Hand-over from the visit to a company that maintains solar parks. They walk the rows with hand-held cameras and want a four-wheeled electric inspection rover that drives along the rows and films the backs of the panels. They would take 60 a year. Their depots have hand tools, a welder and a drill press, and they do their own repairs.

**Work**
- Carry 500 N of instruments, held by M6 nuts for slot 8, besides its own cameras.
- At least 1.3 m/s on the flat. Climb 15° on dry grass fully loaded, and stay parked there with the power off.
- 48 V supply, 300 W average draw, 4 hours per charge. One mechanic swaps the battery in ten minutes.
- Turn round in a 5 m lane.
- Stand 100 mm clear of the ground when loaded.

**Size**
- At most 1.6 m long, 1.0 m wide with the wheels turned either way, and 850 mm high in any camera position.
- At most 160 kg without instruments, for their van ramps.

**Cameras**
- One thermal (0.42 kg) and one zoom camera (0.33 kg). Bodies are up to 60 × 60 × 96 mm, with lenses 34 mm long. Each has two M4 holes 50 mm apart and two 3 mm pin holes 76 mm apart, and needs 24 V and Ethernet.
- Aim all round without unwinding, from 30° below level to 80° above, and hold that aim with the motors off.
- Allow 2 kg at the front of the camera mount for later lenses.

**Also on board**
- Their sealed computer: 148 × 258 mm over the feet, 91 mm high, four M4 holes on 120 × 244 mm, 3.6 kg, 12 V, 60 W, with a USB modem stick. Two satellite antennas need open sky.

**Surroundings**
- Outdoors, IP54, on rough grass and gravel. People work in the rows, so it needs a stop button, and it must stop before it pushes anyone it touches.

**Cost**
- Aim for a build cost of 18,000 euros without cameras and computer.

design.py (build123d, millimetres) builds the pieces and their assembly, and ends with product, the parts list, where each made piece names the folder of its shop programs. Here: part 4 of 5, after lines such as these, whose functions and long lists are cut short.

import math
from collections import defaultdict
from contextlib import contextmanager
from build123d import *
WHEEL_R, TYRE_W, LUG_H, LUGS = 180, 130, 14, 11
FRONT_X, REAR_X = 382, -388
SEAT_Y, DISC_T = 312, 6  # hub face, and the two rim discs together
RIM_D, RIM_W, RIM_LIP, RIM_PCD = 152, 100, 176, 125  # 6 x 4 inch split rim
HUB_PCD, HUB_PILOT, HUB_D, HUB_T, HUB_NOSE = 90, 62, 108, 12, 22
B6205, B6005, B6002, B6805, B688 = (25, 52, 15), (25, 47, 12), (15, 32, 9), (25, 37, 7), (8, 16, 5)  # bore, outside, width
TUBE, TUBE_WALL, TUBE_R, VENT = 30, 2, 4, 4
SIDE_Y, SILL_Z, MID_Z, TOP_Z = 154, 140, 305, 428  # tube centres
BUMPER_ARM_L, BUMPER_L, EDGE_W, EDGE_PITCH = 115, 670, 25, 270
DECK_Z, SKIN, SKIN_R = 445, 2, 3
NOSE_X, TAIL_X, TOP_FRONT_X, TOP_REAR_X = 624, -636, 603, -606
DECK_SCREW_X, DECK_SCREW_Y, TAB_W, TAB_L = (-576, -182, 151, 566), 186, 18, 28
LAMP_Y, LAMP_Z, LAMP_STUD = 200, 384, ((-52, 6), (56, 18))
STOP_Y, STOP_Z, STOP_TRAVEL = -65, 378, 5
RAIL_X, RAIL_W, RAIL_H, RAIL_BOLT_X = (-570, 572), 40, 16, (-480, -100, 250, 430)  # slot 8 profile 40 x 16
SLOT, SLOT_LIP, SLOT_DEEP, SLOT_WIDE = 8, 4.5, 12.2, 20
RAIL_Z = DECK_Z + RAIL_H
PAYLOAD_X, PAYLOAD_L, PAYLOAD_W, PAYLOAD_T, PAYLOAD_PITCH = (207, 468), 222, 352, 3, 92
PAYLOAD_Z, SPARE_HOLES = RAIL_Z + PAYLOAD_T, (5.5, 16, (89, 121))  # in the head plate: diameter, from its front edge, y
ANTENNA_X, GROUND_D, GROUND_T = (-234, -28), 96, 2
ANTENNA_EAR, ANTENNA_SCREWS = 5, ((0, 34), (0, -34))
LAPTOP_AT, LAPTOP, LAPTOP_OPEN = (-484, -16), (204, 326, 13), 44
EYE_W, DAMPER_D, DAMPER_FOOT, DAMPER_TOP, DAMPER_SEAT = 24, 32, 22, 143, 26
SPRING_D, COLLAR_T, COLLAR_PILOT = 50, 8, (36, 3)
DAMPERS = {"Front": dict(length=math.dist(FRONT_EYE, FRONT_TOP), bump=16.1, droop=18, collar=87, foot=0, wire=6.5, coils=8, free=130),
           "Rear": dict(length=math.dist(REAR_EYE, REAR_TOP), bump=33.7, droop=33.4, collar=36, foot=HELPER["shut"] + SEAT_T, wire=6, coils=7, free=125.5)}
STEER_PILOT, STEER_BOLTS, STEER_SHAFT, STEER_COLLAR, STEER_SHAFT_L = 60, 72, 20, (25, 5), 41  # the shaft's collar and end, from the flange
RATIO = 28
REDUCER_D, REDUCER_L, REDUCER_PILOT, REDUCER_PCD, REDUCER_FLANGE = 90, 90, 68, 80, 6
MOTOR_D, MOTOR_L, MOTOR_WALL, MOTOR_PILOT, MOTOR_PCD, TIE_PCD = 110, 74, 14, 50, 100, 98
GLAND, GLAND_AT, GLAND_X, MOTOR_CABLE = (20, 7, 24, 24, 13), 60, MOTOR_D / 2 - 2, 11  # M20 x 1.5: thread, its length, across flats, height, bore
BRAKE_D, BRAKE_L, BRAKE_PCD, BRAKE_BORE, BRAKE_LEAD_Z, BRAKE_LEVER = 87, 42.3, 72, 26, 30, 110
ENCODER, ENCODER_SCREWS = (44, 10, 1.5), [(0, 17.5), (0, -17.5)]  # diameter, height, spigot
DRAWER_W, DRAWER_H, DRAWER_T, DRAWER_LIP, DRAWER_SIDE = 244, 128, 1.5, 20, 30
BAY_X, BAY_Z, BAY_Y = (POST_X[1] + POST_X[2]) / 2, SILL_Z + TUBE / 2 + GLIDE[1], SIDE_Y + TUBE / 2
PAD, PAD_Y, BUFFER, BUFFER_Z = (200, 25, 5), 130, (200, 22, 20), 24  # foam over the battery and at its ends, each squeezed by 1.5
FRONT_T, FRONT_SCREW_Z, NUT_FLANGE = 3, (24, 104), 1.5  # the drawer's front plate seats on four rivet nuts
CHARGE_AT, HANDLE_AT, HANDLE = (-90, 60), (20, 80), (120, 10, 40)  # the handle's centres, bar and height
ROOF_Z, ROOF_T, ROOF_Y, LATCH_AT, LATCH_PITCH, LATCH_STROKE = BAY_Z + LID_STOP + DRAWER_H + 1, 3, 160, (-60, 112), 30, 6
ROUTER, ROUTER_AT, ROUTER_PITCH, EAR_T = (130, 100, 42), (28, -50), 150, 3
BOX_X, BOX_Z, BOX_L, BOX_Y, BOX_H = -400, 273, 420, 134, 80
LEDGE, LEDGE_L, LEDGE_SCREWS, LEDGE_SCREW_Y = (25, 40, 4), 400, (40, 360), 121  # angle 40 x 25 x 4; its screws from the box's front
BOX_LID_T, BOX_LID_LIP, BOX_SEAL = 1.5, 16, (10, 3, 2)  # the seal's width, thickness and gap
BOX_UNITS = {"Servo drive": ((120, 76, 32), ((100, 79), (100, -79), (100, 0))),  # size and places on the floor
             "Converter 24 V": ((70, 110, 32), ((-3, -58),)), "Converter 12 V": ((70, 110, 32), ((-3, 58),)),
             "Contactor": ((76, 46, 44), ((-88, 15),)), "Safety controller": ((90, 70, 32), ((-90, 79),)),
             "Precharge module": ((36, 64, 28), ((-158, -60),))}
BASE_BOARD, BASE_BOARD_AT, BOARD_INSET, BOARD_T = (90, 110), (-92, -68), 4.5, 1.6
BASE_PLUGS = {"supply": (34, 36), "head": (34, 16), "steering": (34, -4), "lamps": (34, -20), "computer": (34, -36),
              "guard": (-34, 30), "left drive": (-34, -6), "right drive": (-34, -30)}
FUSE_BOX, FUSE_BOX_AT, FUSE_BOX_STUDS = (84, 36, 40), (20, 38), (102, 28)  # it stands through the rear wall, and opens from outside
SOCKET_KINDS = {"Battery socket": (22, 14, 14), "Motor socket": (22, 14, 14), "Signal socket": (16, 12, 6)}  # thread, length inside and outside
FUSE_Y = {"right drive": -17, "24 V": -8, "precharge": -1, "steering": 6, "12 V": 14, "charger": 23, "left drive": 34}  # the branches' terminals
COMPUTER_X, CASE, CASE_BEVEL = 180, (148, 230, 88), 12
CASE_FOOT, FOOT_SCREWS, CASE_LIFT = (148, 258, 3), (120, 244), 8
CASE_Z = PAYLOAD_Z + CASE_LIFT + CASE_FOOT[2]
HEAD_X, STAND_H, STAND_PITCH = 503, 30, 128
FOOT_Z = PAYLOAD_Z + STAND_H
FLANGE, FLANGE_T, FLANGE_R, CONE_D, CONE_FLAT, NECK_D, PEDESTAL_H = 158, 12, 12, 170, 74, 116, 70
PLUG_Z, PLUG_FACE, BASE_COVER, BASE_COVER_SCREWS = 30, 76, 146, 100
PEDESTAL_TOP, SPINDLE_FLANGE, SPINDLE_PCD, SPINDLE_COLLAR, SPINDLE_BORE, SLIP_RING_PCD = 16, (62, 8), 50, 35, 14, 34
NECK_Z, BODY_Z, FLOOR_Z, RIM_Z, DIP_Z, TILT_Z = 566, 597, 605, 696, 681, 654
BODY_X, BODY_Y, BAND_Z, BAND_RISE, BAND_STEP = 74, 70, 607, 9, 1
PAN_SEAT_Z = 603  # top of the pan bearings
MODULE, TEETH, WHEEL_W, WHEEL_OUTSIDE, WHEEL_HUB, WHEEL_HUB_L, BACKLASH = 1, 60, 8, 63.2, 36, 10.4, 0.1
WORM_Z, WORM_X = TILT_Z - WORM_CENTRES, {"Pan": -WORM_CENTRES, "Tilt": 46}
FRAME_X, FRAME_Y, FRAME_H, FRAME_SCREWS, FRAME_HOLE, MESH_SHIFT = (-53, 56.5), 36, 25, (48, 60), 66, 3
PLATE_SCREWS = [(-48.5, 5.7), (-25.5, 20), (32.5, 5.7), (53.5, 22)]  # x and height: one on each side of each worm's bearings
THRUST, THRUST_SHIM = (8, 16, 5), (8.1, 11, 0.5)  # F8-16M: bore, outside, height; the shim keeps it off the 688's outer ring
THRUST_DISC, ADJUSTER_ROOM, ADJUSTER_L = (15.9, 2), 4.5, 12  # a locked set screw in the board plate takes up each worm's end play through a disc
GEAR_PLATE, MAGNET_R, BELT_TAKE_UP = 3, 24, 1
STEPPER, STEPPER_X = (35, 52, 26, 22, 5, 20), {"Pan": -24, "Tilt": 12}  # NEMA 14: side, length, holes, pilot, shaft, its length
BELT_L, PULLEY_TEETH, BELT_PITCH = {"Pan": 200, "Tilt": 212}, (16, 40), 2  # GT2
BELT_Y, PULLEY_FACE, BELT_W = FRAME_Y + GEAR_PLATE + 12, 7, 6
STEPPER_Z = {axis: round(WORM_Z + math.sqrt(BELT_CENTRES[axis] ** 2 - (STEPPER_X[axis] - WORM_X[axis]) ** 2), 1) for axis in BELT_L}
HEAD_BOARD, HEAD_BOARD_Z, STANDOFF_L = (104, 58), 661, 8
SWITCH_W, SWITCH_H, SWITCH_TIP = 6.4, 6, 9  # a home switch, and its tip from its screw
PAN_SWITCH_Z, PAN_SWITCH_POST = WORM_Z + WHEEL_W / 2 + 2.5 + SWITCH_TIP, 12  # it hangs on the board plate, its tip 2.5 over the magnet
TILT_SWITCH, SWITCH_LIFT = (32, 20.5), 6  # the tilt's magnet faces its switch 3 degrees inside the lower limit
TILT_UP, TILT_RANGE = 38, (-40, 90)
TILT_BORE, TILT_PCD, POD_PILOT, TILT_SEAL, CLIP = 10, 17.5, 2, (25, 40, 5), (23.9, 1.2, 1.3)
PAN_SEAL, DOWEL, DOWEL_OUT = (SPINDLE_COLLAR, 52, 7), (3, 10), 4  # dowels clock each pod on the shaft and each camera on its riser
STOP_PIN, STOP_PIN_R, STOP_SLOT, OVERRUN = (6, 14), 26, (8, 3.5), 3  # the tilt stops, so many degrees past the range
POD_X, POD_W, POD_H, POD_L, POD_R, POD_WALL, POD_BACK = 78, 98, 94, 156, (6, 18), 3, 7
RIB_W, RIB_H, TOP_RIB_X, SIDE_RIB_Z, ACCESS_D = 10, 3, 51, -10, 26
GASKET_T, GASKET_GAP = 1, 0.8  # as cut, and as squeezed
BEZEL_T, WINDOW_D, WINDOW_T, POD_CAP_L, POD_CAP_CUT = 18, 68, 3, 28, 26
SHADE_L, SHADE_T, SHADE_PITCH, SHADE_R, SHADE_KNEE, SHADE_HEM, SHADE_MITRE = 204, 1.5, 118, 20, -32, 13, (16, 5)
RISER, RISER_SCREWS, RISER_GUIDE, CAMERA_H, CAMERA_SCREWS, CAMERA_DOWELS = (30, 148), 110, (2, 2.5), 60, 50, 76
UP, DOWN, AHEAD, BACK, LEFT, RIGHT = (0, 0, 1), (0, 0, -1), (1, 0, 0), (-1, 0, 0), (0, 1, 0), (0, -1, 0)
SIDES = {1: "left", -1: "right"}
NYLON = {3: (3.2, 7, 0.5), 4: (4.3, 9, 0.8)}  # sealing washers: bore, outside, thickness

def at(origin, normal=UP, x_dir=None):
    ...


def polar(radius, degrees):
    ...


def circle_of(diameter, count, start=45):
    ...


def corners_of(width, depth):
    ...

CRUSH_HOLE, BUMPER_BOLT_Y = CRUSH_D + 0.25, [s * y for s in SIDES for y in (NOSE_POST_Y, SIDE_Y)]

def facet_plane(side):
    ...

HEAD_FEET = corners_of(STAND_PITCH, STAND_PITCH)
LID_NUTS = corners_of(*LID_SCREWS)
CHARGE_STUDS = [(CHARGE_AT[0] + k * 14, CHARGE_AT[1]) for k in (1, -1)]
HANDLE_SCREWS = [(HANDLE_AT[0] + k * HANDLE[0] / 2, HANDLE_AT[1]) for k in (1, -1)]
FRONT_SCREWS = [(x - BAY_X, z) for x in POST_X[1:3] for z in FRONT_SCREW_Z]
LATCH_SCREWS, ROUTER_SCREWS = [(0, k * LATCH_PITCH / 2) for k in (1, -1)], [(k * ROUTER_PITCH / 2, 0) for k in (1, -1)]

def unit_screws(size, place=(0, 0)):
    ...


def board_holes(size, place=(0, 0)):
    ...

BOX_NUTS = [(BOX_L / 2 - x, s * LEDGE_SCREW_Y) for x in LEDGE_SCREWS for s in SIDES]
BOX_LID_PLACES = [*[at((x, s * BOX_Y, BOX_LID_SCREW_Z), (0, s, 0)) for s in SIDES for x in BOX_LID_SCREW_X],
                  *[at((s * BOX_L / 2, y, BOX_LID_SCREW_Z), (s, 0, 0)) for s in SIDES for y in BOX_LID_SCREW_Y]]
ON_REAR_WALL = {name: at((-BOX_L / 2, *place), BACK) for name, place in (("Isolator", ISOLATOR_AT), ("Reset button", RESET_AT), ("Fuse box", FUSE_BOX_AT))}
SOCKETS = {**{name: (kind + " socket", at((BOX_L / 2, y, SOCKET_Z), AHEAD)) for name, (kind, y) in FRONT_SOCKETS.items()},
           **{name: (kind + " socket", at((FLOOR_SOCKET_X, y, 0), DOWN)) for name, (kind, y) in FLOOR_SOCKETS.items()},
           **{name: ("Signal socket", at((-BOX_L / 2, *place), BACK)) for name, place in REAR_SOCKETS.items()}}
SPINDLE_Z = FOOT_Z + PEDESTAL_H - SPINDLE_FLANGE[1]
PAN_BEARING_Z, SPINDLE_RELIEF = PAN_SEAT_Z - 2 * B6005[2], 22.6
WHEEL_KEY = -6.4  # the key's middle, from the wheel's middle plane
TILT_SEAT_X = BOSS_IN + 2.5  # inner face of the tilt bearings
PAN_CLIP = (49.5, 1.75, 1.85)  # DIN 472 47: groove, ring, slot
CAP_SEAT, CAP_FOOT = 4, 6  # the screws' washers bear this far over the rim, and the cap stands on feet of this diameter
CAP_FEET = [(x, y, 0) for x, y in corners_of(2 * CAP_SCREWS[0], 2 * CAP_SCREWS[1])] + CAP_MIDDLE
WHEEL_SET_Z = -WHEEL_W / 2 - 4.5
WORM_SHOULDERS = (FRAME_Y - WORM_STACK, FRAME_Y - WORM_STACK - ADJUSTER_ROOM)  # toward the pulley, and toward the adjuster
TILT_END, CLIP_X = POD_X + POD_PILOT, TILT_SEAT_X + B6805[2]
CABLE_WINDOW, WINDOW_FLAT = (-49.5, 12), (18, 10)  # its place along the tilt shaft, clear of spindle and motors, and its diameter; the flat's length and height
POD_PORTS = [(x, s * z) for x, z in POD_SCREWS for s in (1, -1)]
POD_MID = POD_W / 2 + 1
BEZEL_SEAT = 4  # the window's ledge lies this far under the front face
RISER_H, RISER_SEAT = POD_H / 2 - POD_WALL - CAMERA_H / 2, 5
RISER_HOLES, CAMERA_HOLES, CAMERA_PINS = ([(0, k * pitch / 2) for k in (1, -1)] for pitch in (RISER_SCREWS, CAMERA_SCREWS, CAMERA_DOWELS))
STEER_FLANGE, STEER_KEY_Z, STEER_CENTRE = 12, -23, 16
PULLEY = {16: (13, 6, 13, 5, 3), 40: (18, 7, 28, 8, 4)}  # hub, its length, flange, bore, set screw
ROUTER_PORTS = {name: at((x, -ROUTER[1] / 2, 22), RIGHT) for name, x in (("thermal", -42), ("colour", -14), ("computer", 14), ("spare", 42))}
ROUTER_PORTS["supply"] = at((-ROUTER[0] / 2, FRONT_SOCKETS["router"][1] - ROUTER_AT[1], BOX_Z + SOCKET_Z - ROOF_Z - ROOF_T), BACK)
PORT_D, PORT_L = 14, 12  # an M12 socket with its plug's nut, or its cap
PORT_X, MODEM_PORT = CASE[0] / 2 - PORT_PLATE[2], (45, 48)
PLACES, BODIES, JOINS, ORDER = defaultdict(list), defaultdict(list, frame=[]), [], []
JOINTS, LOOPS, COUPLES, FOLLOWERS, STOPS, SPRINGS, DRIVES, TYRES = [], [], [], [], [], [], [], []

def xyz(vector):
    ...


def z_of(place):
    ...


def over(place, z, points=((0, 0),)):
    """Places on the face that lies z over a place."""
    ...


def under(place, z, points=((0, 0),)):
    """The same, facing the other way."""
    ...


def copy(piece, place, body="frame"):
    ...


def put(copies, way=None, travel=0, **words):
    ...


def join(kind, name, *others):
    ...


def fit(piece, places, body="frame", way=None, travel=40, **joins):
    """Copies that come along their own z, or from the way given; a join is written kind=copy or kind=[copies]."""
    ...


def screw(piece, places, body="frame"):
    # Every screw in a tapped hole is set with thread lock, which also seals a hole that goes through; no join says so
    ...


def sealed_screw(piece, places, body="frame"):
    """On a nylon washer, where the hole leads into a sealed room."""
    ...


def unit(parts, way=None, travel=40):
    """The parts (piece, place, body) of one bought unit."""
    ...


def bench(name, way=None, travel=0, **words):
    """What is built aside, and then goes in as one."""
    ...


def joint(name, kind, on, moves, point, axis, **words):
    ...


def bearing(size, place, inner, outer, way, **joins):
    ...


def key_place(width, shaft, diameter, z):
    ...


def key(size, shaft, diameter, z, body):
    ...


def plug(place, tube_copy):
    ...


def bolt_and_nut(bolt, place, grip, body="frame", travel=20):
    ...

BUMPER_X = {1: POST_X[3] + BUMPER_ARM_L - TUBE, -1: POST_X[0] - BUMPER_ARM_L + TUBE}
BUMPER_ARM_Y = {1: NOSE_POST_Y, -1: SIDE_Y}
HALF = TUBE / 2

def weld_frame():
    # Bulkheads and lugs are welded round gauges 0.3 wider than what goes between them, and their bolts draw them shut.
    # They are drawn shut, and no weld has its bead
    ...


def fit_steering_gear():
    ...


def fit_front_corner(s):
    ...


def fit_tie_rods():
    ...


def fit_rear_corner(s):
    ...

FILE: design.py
def fit_wheel(x, s, body):
    disc = at((x, s * (SEAT_Y + DISC_T / 2), WHEEL_R), (0, s, 0))
    with bench(body, (0, s, 0), 90):
        _, tyre = unit([("Rim", disc, body), ("Tyre", at(disc.position, LEFT, DOWN), body)])
        bolt_and_nut("Hex bolt M8x20", over(disc, DISC_T / 2, circle_of(RIM_PCD, 4)), DISC_T, body)
    screw("Hex bolt M8x20", over(disc, DISC_T / 2, circle_of(HUB_PCD, 4, 0)), body)
    TYRES.append([body, tyre])


def fit_bumper(end):
    middle = at((BUMPER_X[end], 0, SILL_Z + TUBE), UP, (end, 0, 0))
    with bench(f"{'front' if end == 1 else 'rear'} bumper", (end, 0, 0), 50):
        bar = fit("Bumper", middle * at((0, -BUMPER_L / 2, 0), UP, LEFT))
        fit("Crush sleeve", over(middle, 0, [(0, y) for y in BUMPER_BOLT_Y]), weld=bar)
        for s in SIDES:
            plug(middle * at((0, s * BUMPER_L / 2, 0), (0, s, 0)), bar)
        fit("Safety edge", middle * Pos(HALF, 0, 0), way=(end, 0, 0))
        fit("Cap screw M5x12", [middle * at((HALF - TUBE_WALL, k * EDGE_PITCH, 0), BACK) for k in (-1, 0, 1)], travel=45)
    screw("Button screw M8x55", over(middle, HALF, [(0, s * BUMPER_ARM_Y[end]) for s in SIDES]))


def on_studs(stud, piece, face, points, sheet, thickness, flange=2):
    """A bought unit on flush studs; the face is the side of the sheet that it lies on."""
    fit(stud, over(face, -thickness, points), way=-z_of(face), travel=14, press=sheet)
    piece()
    fit("Lock nut M4", over(face, flange, points), travel=12)


BAY, ROOF, BOX = at((BAY_X, NUT_FLANGE, BAY_Z)), at((BAY_X, 0, ROOF_Z + ROOF_T)), at((BOX_X, 0, BOX_Z))


def fit_battery():
    wall = BAY * at((0, BAY_Y - DRAWER_T, 0), RIGHT)  # the inside of the drawer's left end
    outside, latch = -DRAWER_T - FRONT_T, ROOF * Pos(*LATCH_AT)
    with bench("battery drawer", LEFT, 560):
        drawer = fit("Battery drawer", BAY)
        fit("Clinch nut M4", under(BAY, DRAWER_H - DRAWER_T, LID_NUTS), travel=10, press=drawer)
        fit("Stud M4x12", under(wall, 0, CHARGE_STUDS), way=RIGHT, travel=14, press=drawer)
        fit("Drawer front", over(wall, outside), way=LEFT)
        fit("Handle", under(wall, outside, [HANDLE_AT]))
        screw("Cap screw M5x12", over(wall, 0, HANDLE_SCREWS))
        fit("Charge socket", under(wall, outside, [CHARGE_AT]))
        fit("Lock nut M4", under(wall, outside - 2, CHARGE_STUDS), travel=12)
        for s in SIDES:
            put([buffer := copy("Battery buffer", BAY * Pos(0, s * (BAY_Y - DRAWER_T - BUFFER[1] / 2), BUFFER_Z))], path=[[0, -s * 30, 0], [0, 0, DRAWER_H]])
            join("glue", buffer, drawer)
        fit("Battery", over(BAY, DRAWER_T), travel=140)
        with bench("battery lid", UP, 30):
            lid = fit("Battery lid", over(BAY, DRAWER_H))
            fit("Battery pad", under(BAY, DRAWER_H, [(0, s * PAD_Y) for s in SIDES]), glue=lid)
        screw("Button screw M4x8", over(BAY, DRAWER_H + DRAWER_T, LID_NUTS))
    screw("Button screw M6x20", under(wall, outside, FRONT_SCREWS))
    parts = unit([("Drawer latch", latch), ("Drawer latch pin", latch, "drawer latch")], UP, 20)
    fit("Cap screw M4x6", over(latch, EAR_T, LATCH_SCREWS), travel=45)
    joint("drawer latch", "slide", "frame", "drawer latch", latch.position, UP, range=[0, LATCH_STROKE], holds_by=parts)
    fit("Router", ROOF * Pos(*ROUTER_AT))
    screw("Cap screw M4x6", over(ROOF * Pos(*ROUTER_AT), EAR_T, ROUTER_SCREWS))


def fit_board(piece, size, face, sheet, thickness, body="frame"):
    """The face is the sheet's far side, under the middle of the board."""
    fit("Standoff M3x8", over(face, 0, board_holes(size)), body, -z_of(face), 12, press=sheet)
    fit(piece, over(face, STANDOFF_L), body)
    screw("Cap screw M3x6", over(face, STANDOFF_L + BOARD_T, board_holes(size)), body)


def fit_electronics():
    """The box is wired and shut on the bench; every outside cable plugs into it."""
    with bench("electronics box", BACK, 540):
        box = fit("Electronics box", BOX)
        fit("Clinch nut M5", over(BOX, SKIN, BOX_NUTS), travel=10, press=box)
        for place in BOX_LID_PLACES:
            fit("Clinch nut M4", under(BOX * place, -SKIN), travel=10, press=box)
        fuses = BOX * ON_REAR_WALL["Fuse box"]
        on_studs("Stud M4x12", lambda: fit("Fuse box", fuses, travel=45), fuses, corners_of(*FUSE_BOX_STUDS), box, SKIN)
        for k, (x, y) in enumerate(((1, 1), (-1, 1), (-1, -1), (1, -1))):
            put([bead := copy("Corner sealant", BOX * Location((x * BOX_L / 2, y * BOX_Y), 90 * k))], in_place="poured")
            join("glue", bead, box)
        for piece, place in [*SOCKETS.values(), *[(name, ON_REAR_WALL[name]) for name in ("Isolator", "Reset button")]]:
            fit(piece, BOX * place)
            fit("Socket nut" if piece == "Signal socket" else "Panel nut", under(BOX * place, -SKIN))
        fit_board("Base board", BASE_BOARD, BOX * Pos(*BASE_BOARD_AT), box, SKIN)
        for name, (size, places) in BOX_UNITS.items():
            fit(name, over(BOX, SKIN, places), travel=100)
            sealed_screw("Button screw M4x8", under(BOX, 0, [p for place in places for p in unit_screws(size, place)]))
        with bench("box lid", UP, 20):
            fit("Box seal", BOX, way=DOWN, glue=fit("Box lid", BOX))
        for place in BOX_LID_PLACES:
            screw("Button screw M4x8", over(BOX * place, BOX_LID_T))
    screw("Button screw M5x10", under(BOX, -LEDGE[2], BOX_NUTS))


STOP_PLACES = {"stop button": at((TAIL_X, STOP_Y, STOP_Z), BACK), "nose stop button": at((NOSE_X, 0, STOP_Z), AHEAD)}


def fit_deck():
    with bench("deck", UP, 130):
        deck = fit("Deck", Location())
        nose, tail = fit("Nose", Location(), way=AHEAD, weld=deck), fit("Tail", Rot(0, 0, 180), way=BACK, weld=deck)
        for s in SIDES:
            fit("Corner facet", facet_plane(s).offset(0 if s == 1 else -SKIN).location, way=UP, weld=[deck, nose])
            lamp = at((NOSE_X - SKIN, s * LAMP_Y, LAMP_Z), AHEAD)
            parts = [copy(f"{SIDES[s].title()} lamp", lamp), copy(f"{SIDES[s].title()} lamp lens", lamp * Pos(0, 0, SKIN + 1.5))]
            join("glue", *parts)
            on_studs("Stud M4x10", lambda: put(parts, path=[[-40, 0, 0], [0, -s * 60, 0], [0, 0, -120]]), lamp * Rot(180, 0, 0), [(s * y, -z) for y, z in LAMP_STUD], nose, SKIN)
        fit("Clinch nut M4", [spot for x in ANTENNA_X for spot in under(at((x, 0, DECK_Z)), -SKIN, ANTENNA_SCREWS)], travel=10, press=deck)
        for name, place in STOP_PLACES.items():
            button = unit([("Stop button", place), ("Stop button head", place, name)], z_of(place), 45)
            fit("Panel nut", under(place, -SKIN))
            joint(name, "slide", "frame", name, place.position, -z_of(place), range=[0, STOP_TRAVEL], holds_by=button)
    screw("Button screw M5x10", [at((x, s * DECK_SCREW_Y, DECK_Z)) for x in DECK_SCREW_X for s in SIDES])
    rails = []
    for s in SIDES:
        rails.append(fit("Rail", at((RAIL_X[0], s * SIDE_Y, DECK_Z))))
        for x in [middle + k * PAYLOAD_PITCH for middle in PAYLOAD_X for k in (-1, 0, 1)]:
            fit("Slot nut", at((x, s * SIDE_Y, RAIL_Z - SLOT_LIP)), way=AHEAD, travel=RAIL_X[1] - x + 15)
        screw("Button screw M6x20", [at((x, s * SIDE_Y, RAIL_Z - SLOT_DEEP)) for x in RAIL_BOLT_X])
        for x, way in zip(RAIL_X, (BACK, AHEAD)):
            fit("Rail cap", at((x, s * SIDE_Y, DECK_Z + RAIL_H / 2), way), travel=10, press=rails[-1])
    for x in ANTENNA_X:
        place = at((x, 0, DECK_Z))
        fit("Ground plane", place)
        fit("Antenna", over(place, GROUND_T))
        screw("Cap screw M4x12", over(place, GROUND_T + ANTENNA_EAR, ANTENNA_SCREWS))
    return rails


def screw_to_rails(x):
    screw("Button screw M6x14", [at((x + k * PAYLOAD_PITCH, s * SIDE_Y, PAYLOAD_Z)) for k in (-1, 0, 1) for s in SIDES])


COMPUTER = at((COMPUTER_X, 0, CASE_Z))


def fit_computer():
    feet = corners_of(*FOOT_SCREWS)
    with bench("computer on its plate", UP, 30):
        fit("Computer plate", at((PAYLOAD_X[0], 0, RAIL_Z)))
        fit("Foot spacer", over(COMPUTER, -CASE_FOOT[2] - CASE_LIFT, feet))
        computer = fit("Computer", COMPUTER)
        fit("Modem", COMPUTER * Pos(PORT_X, *MODEM_PORT), way=AHEAD, press=computer)  # held by its USB socket's springs
        bolt_and_nut("Cap screw M4x20", over(COMPUTER, 0, feet), CASE_FOOT[2] + CASE_LIFT + PAYLOAD_T)
    screw_to_rails(PAYLOAD_X[0])


HEAD = at((HEAD_X, 0, 0))
LOOK, POD_UP = Vector(0, *polar(1, TILT_UP)), Vector(0, *polar(1, TILT_UP + 90))
TILT_AXIS = HEAD * at((0, 0, TILT_Z), AHEAD, -POD_UP)
WORM_PLACE = {"Pan": HEAD * at((WORM_X["Pan"], 0, WORM_Z), LEFT, BACK),
              "Tilt": HEAD * at((WORM_X["Tilt"], 0, WORM_Z), LEFT, DOWN) * Rot(0, 0, -TILT_UP * TEETH)}


def build_worm_gear():
    """Both worms with their motors, belts and the board, on one frame."""
    floor, worms = HEAD * Pos(0, 0, FLOOR_Z), {}
    frame = fit("Worm frame", floor, "pan body")
    for axis, place in WORM_PLACE.items():
        body = f"{axis.lower()} worm"
        with bench(body, LEFT, 80):
            worms[axis] = fit("Worm", place, body)
            for shoulder in over(place, WORM_SHOULDERS[0]) + under(place, -WORM_SHOULDERS[1]):
                thrust = shoulder * Pos(0, 0, B688[2] + THRUST_SHIM[2])
                bearing(688, shoulder, body, "pan body", z_of(shoulder), shaft=worms[axis])
                fit("Thrust shim", over(shoulder, B688[2]), body)
                unit([("Thrust bearing shaft washer", thrust, body), ("Thrust bearing housing washer", thrust, "pan body")], z_of(shoulder), 30)
    on_worms = lambda y: [spot for place in WORM_PLACE.values() for spot in under(place, -y)]
    fit("Thrust disc", on_worms(FRAME_Y - ADJUSTER_ROOM), "pan body", travel=10)
    seat = floor * Pos(*TILT_SWITCH, FRAME_H)
    fit("Switch spacer", seat, "pan body")
    fit("Home switch", over(seat, SWITCH_LIFT), "pan body")
    screw("Cap screw M3x18", over(seat, SWITCH_LIFT + SWITCH_H), "pan body")
    screws = lambda s: [floor * at((x, s * (FRAME_Y + GEAR_PLATE), z), (0, s, 0)) for x, z in PLATE_SCREWS]
    plate = fit("Motor plate", floor * at((0, FRAME_Y + GEAR_PLATE, 0), RIGHT), "pan body", LEFT)
    screw("Cap screw M3x8", screws(1), "pan body")
    for axis, worm_place in WORM_PLACE.items():
        name, worm, rotor = axis.lower(), f"{axis.lower()} worm", f"{axis.lower()} rotor"
        place = HEAD * at((STEPPER_X[axis], FRAME_Y, STEPPER_Z[axis]), LEFT)
        motor = unit([("Stepper", place, "pan body"), ("Stepper shaft", place, rotor)], RIGHT, 25)
        screw("Cap screw M3x6", over(place, GEAR_PLATE, corners_of(STEPPER[2], STEPPER[2])), "pan body")
        pulleys = []
        for teeth, x, z, body, set_screw in zip(PULLEY_TEETH, (STEPPER_X[axis], WORM_X[axis]), (STEPPER_Z[axis], WORM_Z), (rotor, worm), ("M3x4", "M4x5")):
            hub, length, *_ = PULLEY[teeth]
            seat = HEAD * at((x, BELT_Y - PULLEY_FACE / 2 - 1 - length, z), LEFT, (math.copysign(1, x), 0, 0))
            pulleys.append(fit(f"Pulley {teeth}", seat, body, travel=20))
            screw("Set screw " + set_screw, seat * at((hub / 2, 0, length / 2), AHEAD), body)
        middle = Vector(0, BELT_Y - FRAME_Y, 0)
        belt = copy(f"{axis} belt", at(place.position + middle, LEFT, worm_place.position - place.position), "pan body")
        put([belt], in_place="wound")  # slipped over the flanges before its motor is drawn up
        joint(worm, "hinge", "pan body", worm, worm_place.position, LEFT)
        joint(rotor, "hinge", "pan body", rotor, place.position, LEFT)
        COUPLES.append({"follows": rotor, "drive": worm, "between": pulleys, "belt": belt})
        DRIVES.append({"joint": name, "by": motor, "rated": 9.6, "peak": 19, "speed": {"pan": 30, "tilt": 12}[name]})
    face, post = HEAD * at((0, -FRAME_Y, HEAD_BOARD_Z), RIGHT), HEAD * at((0, -FRAME_Y - GEAR_PLATE, PAN_SWITCH_Z), LEFT, DOWN)
    with bench("head board", path=[[0, -4, 0], [0, 0, 110]]):
        plate = fit("Board plate", floor * at((0, -FRAME_Y, 0), RIGHT), "pan body")
        fit("Clinch nut M5", [spot * Rot(180, 0, 0) for spot in on_worms(FRAME_Y)], "pan body", travel=10, press=plate)
        fit("Standoff M3x12", post, "pan body", RIGHT, 16, press=plate)
        fit("Home switch", over(post, PAN_SWITCH_POST), "pan body")
        screw("Cap screw M3x12", over(post, PAN_SWITCH_POST + SWITCH_H), "pan body")
        fit_board("Head board", HEAD_BOARD, face, plate, GEAR_PLATE, "pan body")
    screw("Cap screw M3x8", screws(-1), "pan body")
    # Each set screw is run in until its worm has no end play and still turns freely, and is locked there
    screw("Set screw M5x12", on_worms(FRAME_Y - ADJUSTER_ROOM + THRUST_DISC[1] + ADJUSTER_L), "pan body")
    fit("Thin nut M5", on_worms(FRAME_Y + GEAR_PLATE), "pan body", travel=10)
    return worms


def fit_pod(s):
    """s = 1 is the housing on the cameras' right."""
    out, origin = Vector(s, 0, 0), TILT_AXIS.position + Vector(s * POD_X, 0, 0)
    pod, middle = at(origin, POD_UP, out), at(origin + out * POD_MID, POD_UP)
    # The shaft's end in the pod's pilot and the flange of the access plug are bedded in liquid sealant, which is left undrawn
    with bench(f"{SIDES[-s]} pod", out, 40):
        housing = fit("Pod", pod, "pods")
        fit("Stop pin", at(origin + out * POD_BACK - POD_UP * STOP_PIN_R, -out), "pods", press=housing)
        fit("Cable bush", at(origin + out * POD_BACK, -out), "pods", glue=housing)
    screw("Cap screw M4x12", over(at(origin, out, LOOK), POD_BACK, circle_of(TILT_PCD, 4)), "pods")
    fit("Access plug", at(origin + out * POD_W, out), "pods", snap=housing)
    front, rear = (at(origin + way * POD_L / 2, way, out) for way in (LOOK, -LOOK))
    fit("Pod gasket", front, "pods")
    bezel = fit("Bezel", over(front, GASKET_GAP), "pods")
    fit("Germanium window" if s == 1 else "Glass window", over(front, GASKET_GAP + BEZEL_T - BEZEL_SEAT, [(POD_MID, 0)]), "pods", glue=bezel)
    screw("Cap screw M3x16", over(front, GASKET_GAP + 8, POD_PORTS), "pods")
    floor = middle * Pos(0, 0, POD_WALL - POD_H / 2)  # the camera's lead is drawn through the tilt shaft now, and plugged in before the rear cap goes on
    with bench(f"{SIDES[-s]} camera", -LOOK, 170):
        riser = fit("Camera riser", floor, "pods")
        fit("Dowel pin", over(floor, RISER_H + DOWEL_OUT - DOWEL[1], CAMERA_PINS), "pods", travel=12, press=riser)
        fit("Thermal camera" if s == 1 else "Colour camera", middle, "pods")
        screw("Cap screw M4x16", under(floor, RISER_SEAT, CAMERA_HOLES), "pods")
    sealed_screw("Button screw M4x10", under(middle, -POD_H / 2, RISER_HOLES), "pods")
    fit("Pod gasket", rear, "pods")
    fit("Right pod cap" if s == 1 else "Left pod cap", at(rear.position - LOOK * GASKET_GAP, -LOOK), "pods")
    screw("Cap screw M3x16", over(rear, GASKET_GAP + 8, POD_PORTS), "pods")
    fit("Sunshade", pod, "pods", LOOK, 220)
    pitch = [k * SHADE_PITCH / 2 for k in (1, -1)]
    screw("Button screw M3x6", over(pod, POD_H / 2 + RIB_H + SHADE_T, [(TOP_RIB_X, y) for y in pitch]), "pods")
    screw("Button screw M3x6", [pod * at((POD_W + RIB_H + SHADE_T, y, SIDE_RIB_Z), AHEAD) for y in pitch], "pods")

def build_head():
    level = lambda z: HEAD * at((0, 0, z), UP, BACK)
    body = fit("Head body", HEAD * Pos(0, 0, BODY_Z), "pan body")
    for k in (1, 0):
        bearing(6005, level(PAN_BEARING_Z + k * B6005[2]), "frame", "pan body", DOWN, housing=body)
    fit("Bore circlip", level(PAN_BEARING_Z - PAN_CLIP[1]), "pan body", DOWN, 20)
    fit("Pan seal", under(HEAD, NECK_Z + PAN_SEAL[2] + 1), "pan body", travel=12, press=body)
    fit("Pan spindle", level(SPINDLE_Z), way=DOWN, travel=80)
    put([copy("Key 6x6x14", key_place(6, level(0), B6005[0], WORM_Z + WHEEL_KEY))], path=[[-4, 0, 0], [0, 0, 100]])
    with bench("pan wheel", UP, 110):
        wheels = {"Pan": fit("Worm wheel", level(WORM_Z))}
        fit("Magnet", over(level(WORM_Z), WHEEL_W / 2 - 3, [(0, MAGNET_R)]), glue=wheels["Pan"])
    fit("Spindle nut", level(WORM_Z + WHEEL_W / 2))
    with bench("worm gear", path=[[-MESH_SHIFT, 0, 0], [0, 0, 110]]):
        worms = build_worm_gear()
    # The frame slides on its screws' clearance until the pan worm runs without binding
    screw("Cap screw M4x16", under(HEAD, BODY_Z - 1, corners_of(*FRAME_SCREWS)), "pan body")
    wheel = TILT_AXIS * Pos(0, 0, WORM_X["Tilt"])
    with bench("tilt wheel", UP, 90):
        wheels["Tilt"] = fit("Worm wheel", wheel, "pods")
        fit("Magnet", over(wheel, -WHEEL_W / 2, [(0, MAGNET_R)]), "pods", BACK, glue=wheels["Tilt"])
    with bench("tilt shaft", AHEAD, 165):
        shaft = fit("Tilt shaft", TILT_AXIS, "pods")
        for end in over(TILT_AXIS, TILT_END) + under(TILT_AXIS, -TILT_END):
            fit("Dowel pin", over(end, DOWEL_OUT - DOWEL[1], [(TILT_PCD / 2, 0)]), "pods", travel=12, press=shaft)
        key("6x6x14", wheel, B6805[0], WHEEL_KEY, "pods")
    screw("Set screw M4x5", wheel * at((-B6805[0] / 2 - 5, 0, WHEEL_SET_Z), BACK), "pods")
    put([bush := copy("Window bush", TILT_AXIS * at((0, -WINDOW_FLAT[1], CABLE_WINDOW[0]), RIGHT), "pods")], path=[xyz(-LOOK * 16), [0, 0, 100]])
    join("glue", bush, shaft)
    for way in (AHEAD, BACK):
        cheek = HEAD * at((0, 0, TILT_Z), way)
        bearing(6805, cheek * Pos(0, 0, TILT_SEAT_X), "pods", "pan body", way, housing=body)
        fit("Shaft circlip", over(cheek, CLIP_X), "pods", travel=20)
        fit("Tilt seal", under(cheek, BODY_X), "pan body", way, 15, press=body)
    foot, roof = HEAD * Pos(0, 0, FOOT_Z), PEDESTAL_H - PEDESTAL_TOP
    # The spindle's flange is bedded in liquid sealant, as rain stands in its recess; it is left undrawn
    with bench("pedestal", DOWN, 30):
        fit("Pedestal", foot)
        fit("Head standoff", over(foot, -STAND_H, HEAD_FEET), way=DOWN)
        screw("Cap screw M6x20", over(foot, FLANGE_T - 1, HEAD_FEET))
    screw("Cap screw M5x16", under(foot, roof, circle_of(SPINDLE_PCD, 4)))
    fit("Slip ring", over(foot, roof), way=DOWN, travel=70)
    screw("Cap screw M3x10", under(foot, roof - 3, circle_of(SLIP_RING_PCD, 2, 0)))
    socket = foot * at((-PLUG_FACE, 0, PLUG_Z), BACK)
    unit([("Head socket", socket), ("Head plug", socket)], BACK, 20)
    fit("Base gasket", under(foot, 0))
    fit("Base cover", under(foot, -GASKET_GAP))
    screw("Button screw M3x10", under(foot, -GASKET_GAP - SKIN, corners_of(BASE_COVER_SCREWS, BASE_COVER_SCREWS)))
    for s in SIDES:
        fit_pod(s)
    rim = HEAD * Pos(0, 0, RIM_Z)  # the cap goes on last, when every lead is plugged into the board
    with bench("head cap", UP, 40):
        fit("Cap seal", HEAD * Pos(0, 0, BODY_Z), "pan body", DOWN, glue=fit("Head cap", rim, "pan body"))
    sealed_screw("Cap screw M3x12", [rim * Pos(x, y, z + CAP_SEAT) for x, y, z in CAP_FEET], "pan body")
    joint("pan", "hinge", "frame", "pan body", (HEAD_X, 0, PAN_SEAT_Z), UP)
    joint("tilt", "hinge", "pan body", "pods", TILT_AXIS.position, AHEAD, range=[TILT_RANGE[0] - TILT_UP, TILT_RANGE[1] - TILT_UP])
    for axis in WORM_X:
        COUPLES.append({"follows": f"{axis.lower()} worm", "drive": axis.lower(), "ratio": -TEETH, "between": [worms[axis], wheels[axis]]})


def fit_head():
    with bench("head", UP, 30):
        build_head()
        fit("Head plate", at((PAYLOAD_X[1], 0, RAIL_Z)), way=DOWN)
        screw("Cap screw M6x14", under(HEAD, RAIL_Z, HEAD_FEET))
    screw_to_rails(PAYLOAD_X[1])


def lay_laptop(rails):
    base = at((*LAPTOP_AT, RAIL_Z))
    lid = base * Pos(LAPTOP[0] / 2, 0, LAPTOP[2]) * Rot(0, -LAPTOP_OPEN, 0)
    # The engineer's laptop lies loose on the rails; its hinge is drawn as one with it
    join("rests", unit([("Laptop", base), ("Laptop keys", base * Pos(34, 0, LAPTOP[2] - 1.5)), ("Laptop lid", lid)], UP, 30)[0], *rails)


def build_rover():
    weld_frame()
    fit_steering_gear()
    for s in SIDES:
        fit_front_corner(s)
        fit_rear_corner(s)
    fit_tie_rods()
    for s in SIDES:
        fit_wheel(FRONT_X, s, f"{SIDES[s]} front wheel")
        fit_wheel(REAR_X, s, f"{SIDES[s]} rear wheel")
        fit_bumper(s)
    rails = fit_deck()
    fit_computer()
    fit_head()
    fit_electronics()
    fit_battery()
    lay_laptop(rails)


# ======================================================================== the list of pieces
S235, C45, FREE_STEEL, SHEET_STEEL = "mild steel S235", "steel C45", "free-cutting steel 11SMnPb30", "steel DC01"
AL6061, AL6063, AL5052, A356 = "aluminium 6061-T6", "aluminium 6063-T6", "aluminium 5052-H32", "aluminium A356"
BLACK, WHITE, ZINC = "black paint", "white paint", "zinc steel"
MADE = {
    (S235, BLACK): ["Top rail", "Side rail", "Mid rail", "Sill", "Cross tube", "Nose tube", "Post", "Spine", "Bumper arm", "Bumper", "Belly plate", "Bulkhead",
                    "Steering shelf", "Arm lug", "Deck tab", "Damper boss", "Left clevis", "Right clevis", "Pivot tube", "Lower wishbone", "Upper wishbone",
                    "Kingpin", "Steering arm", "Pitman arm", "Arm tie", "Crush sleeve", "Tapped sleeve", "Bay post", "Bay roof", "Box ledge", "Box stop"],
    ("structural steel S355", BLACK): ["Stub axle", "Pitman hub", "Outer arm plate", "Inner arm plate"],
    (SHEET_STEEL, BLACK): ["Battery drawer", "Battery lid", "Drawer front"],
    (SHEET_STEEL, "dark grey paint"): ["Ground plane"],
    (FREE_STEEL, ZINC): ["Tie rod", "Eye spacer"],
    (FREE_STEEL, "steel"): ["Bearing spacer", "Thrust disc"],
    (C45, BLACK): ["Rear hub"],
    (C45, "blackened steel"): ["Rear axle"],
    (C45, "steel"): ["Rotor shaft"],
    ("stainless steel 303", "stainless steel"): ["Pivot sleeve", "Ball spacer", "Pan spindle", "Tilt shaft"],
    ("spring steel", "#c81e2d paint"): ["Front spring", "Rear spring", "Helper spring"],
    ("acetal (POM)", "black plastic"): ["Spring seat"],
    (AL5052, WHITE): ["Deck", "Nose", "Tail", "Corner facet", "Sunshade", "Base cover"],
    (AL5052, BLACK): ["Computer plate", "Head plate", "Electronics box", "Box lid"],
    (AL5052, "aluminium"): ["Motor plate", "Board plate"],
    (AL6061, "black anodised"): ["Front hub", "Bearing carrier", "Motor housing", "End shield"],
    (AL6061, "aluminium"): ["Worm frame", "Camera riser", "Magnet holder"],
    (AL6061, WHITE): ["Bezel"],
    (AL6063, "aluminium"): ["Rail"],
    (AL6063, WHITE): ["Pod"],
    (A356, WHITE): ["Pedestal", "Head body"],
    ("PA12", WHITE): ["Head cap", "Left pod cap", "Right pod cap"],
    ("rubber EPDM", "black rubber"): ["Pod gasket", "Base gasket"],
    ("foam", "black rubber"): ["Battery pad", "Battery buffer"],
    ("FR4", "green"): ["Base board", "Head board"],
}


def thread(d, pitch, start, end, male=False):
    return {"male": male, "d": d, "pitch": pitch, "from": xyz(start), "to": xyz(end)}


def tapped(d, pitch, points, z0, z1):
    return [thread(d, pitch, (x, y, z0), (x, y, z1)) for x, y in points]


def bought(name, material, finish, grams, *threads, **words):
    return {"bought": name, "material": material, "finish": finish, "grams": grams, **({"threads": list(threads)} if threads else {}), **words}


FASTENERS = {"Cap screw": "ISO4762", "Button screw": "ISO7380", "Hex bolt": "ISO4017", "Set screw": "ISO4026", "Lock nut": "ISO10511", "Thin nut": "ISO4035",
             "Stud": "STUD", "Standoff": "STANDOFF", "Clinch nut": "CLINCH", "Countersunk screw": "ISO10642"}
WHEEL = "wheel 14 x 5 - 6, lugged pneumatic tyre on a split steel rim, 180 kg"
REDUCER = f"planetary reducer 90, two stages, {RATIO}:1, motor flange {MOTOR_D}, hollow output 20, 130 N m"
MOTOR = "frameless torque motor 85 x 23, bore 51, 2.4 N m, wound for 2400 rpm at 48 V, 14 A, Hall sensors"
BRAKE = "power-off holding brake 4 N m, 24 V 20 W, keyed bore 14, sealed IP65, with lockable hand release and its monitoring switch"
STEERING = "servo gear motor 48 V 200 W, planetary 80:1, with absolute encoder"
NEMA14 = "NEMA stepper motor 14, 35 x 52, shaft 5, 0.4 N m, 1.5 A"
STOP = "compact emergency stop, 22 mm, red mushroom 30, twist release, 2 NC"
LATCH = "spring plunger with flange and knob, bevelled pin 8, stroke 6"
BOUGHT = {
    "Rivet nut": bought("blind rivet nut M6, flat head, sheet 0.5-3, steel", ZINC, ZINC, 4.3, *tapped(6, 1, [(0, 0)], -7.5, -14)),
    "Tube plug": bought("ribbed end insert for square tube 30 x 30 x 2", "polyethylene", "black plastic", 4.9),
    "Rail cap": bought("end cap for slot 8 profile 40 x 16", "PA6", "black plastic", 3),
    "Slot nut": bought("T-slot nut for profile, slot 8, M6, steel", "mild steel", ZINC, 14, *tapped(6, 1, [(0, 0)], 1.2, -6.4)),
    "Head standoff": bought("hexagon standoff M6 x 30, female-female, 10 across flats, steel", "mild steel", ZINC, 14, *tapped(6, 1, [(0, 0)], 0, STAND_H)),
    "Foot spacer": bought("aluminium round spacer M4 x 8, plain, outside 8", "aluminium", "aluminium", 0.8),
    **{kind: bought(rating, "brass", "nickel", grams, thread(SOCKET_KINDS[kind][0], 1.5, (0, 0, 0), (0, 0, -SOCKET_KINDS[kind][1]), True)) for kind, rating, grams in (
        ("Battery socket", "panel socket with its cable plug, two poles for 10 mm2, 70 A, IP67", 70),
        ("Motor socket", "coded hybrid panel socket with its cable plug, 4 x 30 A and 8 signals, cable 7 to 13, IP67", 65),
        ("Signal socket", "coded M12 panel socket with its cable plug, up to 12 pins, 1.5 to 6 A, IP67", 28))},
    "Socket nut": bought("hex lock nut M16x1.5, 19 across flats, 3 high", "brass", "nickel", 3, *tapped(16, 1.5, [(0, 0)], 0, 3)),
    "Glide tape": bought("self-adhesive glide tape 20 x 1, UHMW polyethylene", "polyethylene", "black plastic", 6),
    "Handle": bought("bow handle 10 x 120 x 40, tapped M5", "steel", BLACK, 105, *tapped(5, 0.8, [(k * HANDLE[0] / 2, 0) for k in (1, -1)], 0, 12)),
    "Drawer latch": bought(LATCH, "zinc", "black plastic", 24),
    "Drawer latch pin": bought(LATCH, "stainless steel", "red plastic", 16),
    "Gland": bought("brass cable gland M20 x 1.5, cable 7 to 13 mm, IP68", "brass", "nickel", 47, thread(GLAND[0], 1.5, (0, 0, 0), (0, 0, -GLAND[1]), True)),
    "Panel nut": bought("fixing ring M22x1.5 for panel switches", "PA6", "grey plastic", 4, *tapped(22, 1.5, [(0, 0)], 0, 6)),
    "Spindle nut": bought("bearing lock nut KM5, M25x1.5, with locking insert", "steel", "blackened steel", 25, *tapped(25, 1.5, [(0, 0)], 0, 7)),
    "Access plug": bought("hole plug for a 26 mm hole, 3 mm wall", "LDPE", "white plastic", 2),
    "Axle washer": bought("hardened washer DIN 6340 M16, 17 x 35 x 5", "steel", "blackened steel", 28),
    "Pin washer": {"bought": "ISO7089 M10", "finish": ZINC},
    "Stop pin": {"bought": "ISO2338 6x14"},
    "Dowel pin": {"bought": "ISO2338 3x10"},
    "Worm": bought("worm shaft module 1, one start, d13, journals 8, case-hardened and ground", "steel 16MnCr5", "steel", 48),
    "Worm wheel": bought("throated worm wheel module 1, 60 teeth, bore 25 with keyway, CuSn12, with synthetic worm grease", "bronze CuSn12", "bronze", 215,
                         thread(4, 0.7, (-B6005[0] / 2, 0, WHEEL_SET_Z), (-WHEEL_HUB / 2, 0, WHEEL_SET_Z))),
    **{f"Thrust bearing {part} washer": bought("thrust ball bearing F8-16M, 8 x 16 x 5, 3.9 kN", "bearing steel", "steel", grams) for part, grams in (("shaft", 2.6), ("housing", 1.6))},
    "Thrust shim": bought("shim washer 8 x 11 x 0.5, hardened", "spring steel", "steel", 0.2),
    "Switch spacer": bought("aluminium round spacer M3 x 6, plain, outside 6", "aluminium", "aluminium", 0.3),
    **{f"Sealing washer M{d}": {"bought": f"NYLON M{d}"} for d in NYLON},
    "Cap seal": bought("self-adhesive foam tape 4 x 2, closed cell EPDM", "foam", "black rubber", 1),
    "Box seal": bought("self-adhesive foam tape 10 x 3, closed cell EPDM", "foam", "black rubber", 6),
    "Corner sealant": bought("polyurethane sealant, bead 9 x 9", "rubber", "black rubber", 4),
    "Cable bush": bought("insulating bush 8 x 10 x 5", "PA6", "white plastic", 0.2),
    "Window bush": bought("flanged insulating bush 10 x 12 x 5, flange 15", "PA6", "white plastic", 0.3),
    "Magnet": {"bought": "MAGNET 6x3"},
    "Encoder magnet": bought("diametrically magnetised disc 6 x 3 for on-axis encoders, N35H", "neodymium", "nickel", 0.6),
    "Pivot bush": bought("flanged plain bush 16 x 18 x 17, flange 24, plastic", "filled pa6 with solid lubricant", "dark grey plastic", 1.6),
    "Joint ring": bought("spherical plain bearing GE10 FW, 10 x 22 x 12", "bearing steel", "steel", 10),
    "Joint ball": bought("spherical plain bearing GE10 FW, 10 x 22 x 12", "bearing steel", "chrome", 12),
    "Rod end": bought("lined rod end, stud M10, ball bore 10", ZINC, ZINC, 37, thread(10, 1.5, (0, 0, -48), (0, 0, -19), True)),
    "Rod end ball": bought("lined rod end, stud M10, ball bore 10", "bearing steel", "chrome", 17),
    "Bore circlip": bought("bore circlip DIN 472 47 x 1.75, groove 49.5 x 1.85", "spring steel", "blackened steel", 6.5, flexible=True),
    "Shaft circlip": bought("shaft circlip DIN 471 25 x 1.2, groove 23.9 x 1.3", "spring steel", "blackened steel", 1.8, flexible=True),
    "Pan seal": bought("rotary shaft seal 35 x 52 x 7, type A, nbr", "rubber NBR", "black rubber", 15),
    "Tilt seal": bought("rotary shaft seal 25 x 40 x 5, type A, nbr", "rubber NBR", "black rubber", 7),
    **{f"Key {size}": bought(f"parallel key DIN6885 A {size.replace('x', ' x ')}, steel C45", C45, "steel", grams)
       for size, grams in (("5x5x16", 2.9), ("6x6x14", 3.6), ("6x6x32", 8.7), ("8x7x25", 10))},
    **{f"Bearing {size} {ring} ring": {"bought": f"BEARING {size}"} for size in (6005, 6002, 6805, 688) for ring in ("inner", "outer")},
    **{f"Bearing 6205 {ring} ring": bought("BEARING 6205-2RS", "bearing steel", "steel", grams) for ring, grams in (("inner", 40), ("outer", 90))},
    "Rim": bought(WHEEL, "pressed steel", BLACK, 2000),
    "Tyre": bought(WHEEL, "rubber", "black rubber", 3600),
    **{f"{end} damper {part}": bought(f"hydraulic damper {size['length']:.0f} between eyes, stroke {size['bump'] + size['droop']:.0f}, threaded body M32x1.5", "steel", finish, grams, *threads)
       for end, size in DAMPERS.items()
       for part, finish, grams, threads in (("body", BLACK, 380, [thread(DAMPER_D, 1.5, (0, 0, DAMPER_FOOT), (0, 0, DAMPER_TOP), True)]), ("rod", BLACK, 190, []), ("ball", "chrome", 20, []))},
    "Spring collar": bought("spring collar M32x1.5 with locking insert, for coil-over dampers", "aluminium", "black anodised", 28, *tapped(DAMPER_D, 1.5, [(0, 0)], -COLLAR_T, COLLAR_PILOT[1])),
    "Reducer case": bought(REDUCER, "steel", BLACK, 2750, *tapped(6, 1, circle_of(REDUCER_PCD, 4), REDUCER_L, REDUCER_L - 15)),
    "Reducer input": bought(REDUCER, "steel", "steel", 130),
    "Reducer output": bought(REDUCER, "steel", "steel", 290),
    "Stator": bought(MOTOR, "laminated silicon steel", "steel", 291),
    "Winding": bought(MOTOR, "copper, potted", "copper", 85),
    "Rotor ring": bought(MOTOR, "steel ring with neodymium magnets", "nickel", 191),
    "Brake": bought(BRAKE, S235, ZINC, 1180, *tapped(3, 0.5, ENCODER_SCREWS, BRAKE_L, BRAKE_L - 8)),
    "Brake switch": bought(BRAKE, "PBT", "black plastic", 8),
    "Brake disc": bought(BRAKE, "steel hub, aluminium disc with linings", "blackened steel", 80),
    "Encoder": bought("magnetic on-axis encoder, 14 bit, 5 V, potted IP67", "aluminium", "black anodised", 32),
    "Steering motor": bought(STEERING, "steel", BLACK, 3700),
    "Steering motor shaft": bought(STEERING, "steel", "steel", 200, *tapped(6, 1, [(0, 0)], -STEER_SHAFT_L, STEER_CENTRE - STEER_SHAFT_L)),
    "End washer": bought("shaft end washer 6.6 x 30 x 5, steel", "steel", ZINC, 26),
    "Stepper": bought(NEMA14, "laminated steel", BLACK, 300, *tapped(3, 0.5, corners_of(STEPPER[2], STEPPER[2]), 0, -4.5)),
    "Stepper shaft": bought(NEMA14, "steel", "steel", 50),
    **{f"Pulley {teeth}": bought(f"timing pulley GT2, {teeth} teeth, 6 mm belt, bore {bore}", "aluminium 6061", "aluminium", grams,
                                 thread(d, pitch, (bore / 2, 0, length / 2), (hub / 2, 0, length / 2)))
       for (teeth, (hub, length, _, bore, d)), pitch, grams in zip(PULLEY.items(), (0.5, 0.7), (4, 15))},
    **{f"{axis} belt": bought(f"timing belt round-tooth 2 mm, 6 wide, endless, {length} long, {length // 2} teeth", "rubber", "black rubber", 1.6, flexible=True) for axis, length in BELT_L.items()},
    "Home switch": bought("Hall switch in a flange housing, 5 to 24 V", "PA6", "black plastic", 3),
    "Slip ring": bought("capsule slip ring 22 mm, 18 ways, 2 A, with two Ethernet channels, leads with keyed plugs", "PBT", "black plastic", 40),
    "Head socket": bought("circular connector M20, 15 pins, socket with its cable plug, 60 V 5 A, IP67", "brass", "nickel", 40, thread(20, 1.5, (0, 0, 0), (0, 0, -12), True)),
    "Head plug": bought("circular connector M20, 15 pins, socket with its cable plug, 60 V 5 A, IP67", "PA6", "black plastic", 45),
    "Thermal camera": bought("thermal camera 384 x 288, 8 to 14 um, Ethernet and 24 V 4 W on one 6-way socket", "aluminium", "dark grey paint", 420, *tapped(4, 0.7, CAMERA_HOLES, -CAMERA_H / 2, 10 - CAMERA_H / 2)),
    "Colour camera": bought("zoom block camera 2 MP, 20x, Ethernet and 24 V 5 W on one 6-way socket", "steel", BLACK, 330, *tapped(4, 0.7, CAMERA_HOLES, -CAMERA_H / 2, 10 - CAMERA_H / 2)),
    "Germanium window": bought("germanium window 68 x 3, hard carbon coated", "germanium", "dark grey paint", 58),
    "Glass window": bought("optical glass window 68 x 3", "glass", "clear", 27),
    "Battery": bought("LiFePO4 battery 48 V 30 Ah with BMS, protection and thermistor, 60 A lasting and 100 A for 10 s, sealed case IP65", "ABS", "black plastic", 14000),
    "Charge socket": bought("battery charging socket 50 A, two poles and two pilot contacts, with cap", "PC", "red plastic", 75),
    "Isolator": bought("battery isolator switch 48 V 100 A, 22 mm, IP67", "PA6", "red plastic", 90, thread(22, 1.5, (0, 0, 0), (0, 0, -14), True)),
    "Reset button": bought("push button 22 mm, blue, 1 NO, 24 V 2 A, IP67", "PA6", "blue plastic", 30, thread(22, 1.5, (0, 0, 0), (0, 0, -13), True)),
    "Fuse box": bought("panel fuse box 58 V, IP67, with minus bar: 60 A main fuse, branch fuses 30, 30, 20, 15, 7.5, 5 and 3 A", "PA6", "black plastic", 220),
    "Router": bought("outdoor cellular router with four M12 Ethernet ports and caps, 12 V 8 W, IP67", "aluminium", "aluminium", 620),
    **{name: bought(rating, "aluminium", finish, grams, *tapped(4, 0.7, unit_screws(BOX_UNITS[name][0]), 0, 10)) for name, rating, finish, grams in (
        ("Servo drive", "brushless servo drive 48 V, 15 A rated, 40 A peak, CAN, safe torque off and safe speed", "dark grey paint", 380),
        ("Converter 24 V", "DC converter 48 V to 24 V, 8 A", "aluminium", 340), ("Converter 12 V", "DC converter 48 V to 12 V, 10 A", "aluminium", 340),
        ("Contactor", "DC contactor 48 V 100 A, coil 24 V, with mirror contact", "black plastic", 400),
        ("Precharge module", "precharge module 48 V: resistor 22 ohm 25 W and a force-guided relay, coil 24 V", "aluminium", 90),
        ("Safety controller", "two-channel safety controller PL d, 24 V, for stop button, two 8k2 edges, reset and four interlock inputs, force-guided outputs 6 A, CAN",
         "yellow plastic", 300))},
    "Stop button": bought(STOP, "PA6", "black plastic", 42, thread(22, 1.5, (0, 0, 0), (0, 0, -13), True)),
    "Stop button head": bought(STOP, "PA6", "red plastic", 9),
    "Safety edge": bought("safety edge 25 x 28 x 670 on an aluminium carrier, with 8k2 end resistor", "rubber EPDM", "black rubber", 430,
                          *[thread(5, 0.8, (0, k * EDGE_PITCH, 0), (13, k * EDGE_PITCH, 0)) for k in (-1, 0, 1)]),
    **{f"{side.title()} lamp{part}": bought(f"LED head lamp 24 V 5 W, {side}", "PC", finish, grams)
       for side in SIDES.values() for part, finish, grams in (("", "chrome", 70), (" lens", "clear", 10))},
    "Antenna": bought("multi-band GNSS antenna, 5 V", "ASA", "black plastic", 165),
    "Computer": bought("sealed fanless computer with RTK receiver, finned die-cast case IP65, M12 ports with caps, 12 V 60 W", "aluminium", "aluminium", 3600),
    "Modem": bought("USB modem stick 5 V", "ABS", "white plastic", 30),
    "Laptop": bought("laptop, 14 inch", "PC-ABS", "#55565c plastic", 1050, prop=True),
    "Laptop keys": bought("laptop, 14 inch", "ABS", "black plastic", 90, prop=True),
    "Laptop lid": bought("laptop, 14 inch", "PC-ABS", "#2c2d30 plastic", 380, prop=True),
}


def pieces():
    listed = {name: {"folder": name.lower().replace(" ", "_"), "material": material, "finish": finish} for (material, finish), names in MADE.items() for name in names}
    for name in PLACES:
        kind, _, size = name.rpartition(" ")
        if kind in FASTENERS:
            listed[name] = {"bought": f"{FASTENERS[kind]} {size}", "finish": ZINC}
    listed["Stud M4x10"]["finish"] = WHITE  # the lamps' studs lie flush in the nose, and their heads are painted with it
    return listed | BOUGHT


def copies(name, piece):
    return [place * piece for place in PLACES[name]]


# ======================================================================== cables
# 48 V, 60 A lasting and 75 A peak, in single cores of 10 mm2: battery - isolator - 60 A main fuse - contactor - branch fuses; minus goes to the bar in the fuse box.
#     Each wheel's drive (14 A rated, 28 A peak) has a 30 A fuse and 2 x 4 mm2, the steering's (5 A, 15 A) a 15 A fuse and 2 x 1.5 mm2.
#     The converters' fuses, 7.5 and 5 A on 2 x 1 mm2, lie ahead of the contactor. So does the 20 A fuse of the charging socket (15 A on 2 x 2.5 mm2),
#     which the isolator makes dead; the charger's plug bridges two pilot contacts, whose pair runs in the same cable to the safety controller.
#     Precharge: 3 A fuse - relay - 22 ohm, across the contactor. It fills the drives' links (3 mF) with 2.7 A at most, in 0.3 s. The safety controller
#     closes the contactor only when the drives report their links within 3 V of the battery (60 A at most), and then drops the relay, whose contact it checks.
# 24 V, 8 A: converter - base board, which has a fuse for each branch: safety controller, lamps (0.4 A), head (0.5 A), and behind the safety controller's contacts
#     each brake (0.85 A) and the head's motors (1.2 A).
# 12 V, 10 A: converter - computer (5 A, with the CAN bus in the same cable) and router (0.7 A). The computer feeds the antennas and the modem.
# Each wheel motor: its servo drive, by a hybrid cable of 3 x 2.5 mm2 and five Hall leads. Its encoder, brake and release switch share a second plug.
#     Encoder and brake go to the same drive's terminals, where the brake's pair goes on to the base board with the CAN bus; the switch goes to the safety controller.
#     Steering motor and encoder: the third drive, by one hybrid cable.
# The two stop buttons are wired in series; the nose's shares the lamps' plug.
# The safety controller reads both contacts of the stop buttons and the end resistor of each edge, so that a short or a break stops the rover too.
#     It then takes the torque off the drives, drops the contactor, whose mirror contact it checks, closes the brakes and cuts the head's motors.
#     After a stop button, only the reset button lets them on again. While an edge stays pressed, it allows 3 s of creep away from it, at the drives' safe speed.
#     With no power, the brakes' levers free the wheels for pushing. While either lever is off its rest, or the charger is plugged in, the safety controller
#     keeps the drives without torque and the contactor open, and tells the computer why.
# Head: fourteen ways through plug and slip ring. Two carry 24 V, two the motors' 24 V and two the CAN bus to the head board, which has a driver for each stepper (1.5 A),
#     an input for each home switch, and the cameras' supply. Four for each camera carry its Ethernet, which the board hands on. A moulded sleeve under the deck parts
#     the head's cable into a lead to the box and one to the router for each camera.
#     The slip ring's leads end in two plugs on the board, JST ZE 4-way (9 x 5.8 at most) and SH 10-way (11 x 2.8), which pass the spindle's bore of 14 one after the other.
#     The steppers have JST PH 4-way plugs and the home switches PH 3-way: on each board, plugs that are alike have the same pin-out.
#     Each camera has one flexible lead of three pairs, with a JST SH 6-way plug (7 x 2.8) at each end, which passes the bushes of 8 and 10 and the shaft's bore.
# But for the 10 mm2 cores, a supply's plus and minus are drawn as one cable; plugs at the cables' ends and the ties that hold them to the frame are left out
def cable(d, *corners, bend=3.5, finish="black rubber"):
    """Straight runs between corners, (x, y, z) or (body, x, y, z), with bends of so many diameters' radius where there is room."""
    bodies, points = [c[0] if len(c) == 4 else "frame" for c in corners], [Vector(*c[-3:]) for c in corners]
    ways, runs = [(b - a).normalized() for a, b in zip(points, points[1:])], [(b - a).length for a, b in zip(points, points[1:])]
    runs[0], runs[-1] = 1.9 * runs[0], 1.9 * runs[-1]
    through = [[bodies[0], xyz(points[0]), xyz(ways[0])]]
    for k in range(1, len(points) - 1):
        reach = min(bend * d * math.tan(math.radians(ways[k - 1].get_angle(ways[k]) / 2)), 0.49 * runs[k - 1], 0.49 * runs[k])
        through += [[bodies[k], xyz(points[k] - ways[k - 1] * reach), xyz(ways[k - 1])], [bodies[k], xyz(points[k] + ways[k] * reach), xyz(ways[k])]]
    return {"d": d, "finish": finish, "through": through + [[bodies[-1], xyz(points[-1]), xyz(ways[-1])]]}


LOOM_Z, FUSES_X, MAIN_D = 72, FUSE_BOX[2] - BOX_L / 2, 6.5  # in the box: the loom's height, the fuse box's terminals; a core of 10 mm2
RED = dict(finish="red rubber")


def in_box(*points):
    return [(BOX_X + x, y, BOX_Z + z) for x, y, z in points]


def straight_from(place, start, run, aside=0):
    """A cable's end on a place's z axis, and the corner that lies so far on."""
    return [tuple((place * Pos(aside, 0, z)).position) for z in (start, start + run)]


def inside_socket(name, run=30, aside=0):
    kind, place = SOCKETS[name]
    return straight_from(BOX * place, -SOCKET_KINDS[kind][1], -run, aside)


def outside_socket(name, run=60, aside=0):
    kind, place = SOCKETS[name]
    return straight_from(BOX * place, SOCKET_KINDS[kind][2], run, aside)


def router_port(name):
    return straight_from(ROOF * Pos(*ROUTER_AT) * ROUTER_PORTS[name], PORT_L, 40)


def terminal(name, k=0, y=0):
    """On the terminals of a unit in the box, and the corner over them."""
    (length, _, height), places = BOX_UNITS[name]
    return in_box(*[(places[k][0] - length / 2 + 11, places[k][1] + y, z) for z in (SKIN + height, LOOM_Z)])


def board_plug(name):
    return in_box(*[(BASE_BOARD_AT[0] + BASE_PLUGS[name][0], BASE_BOARD_AT[1] + BASE_PLUGS[name][1], z) for z in (STANDOFF_L + BOARD_T + 7, LOOM_Z - 12)])


def branch_fuse(name):
    return in_box(*[(FUSES_X + x, FUSE_Y[name], z) for x, z in ((0, 51), (18, 51), (52, LOOM_Z))])


def link(d, start, end, **words):
    """Between two ends, each listed from its terminal outward."""
    return cable(d, *start, *end[::-1], **words)
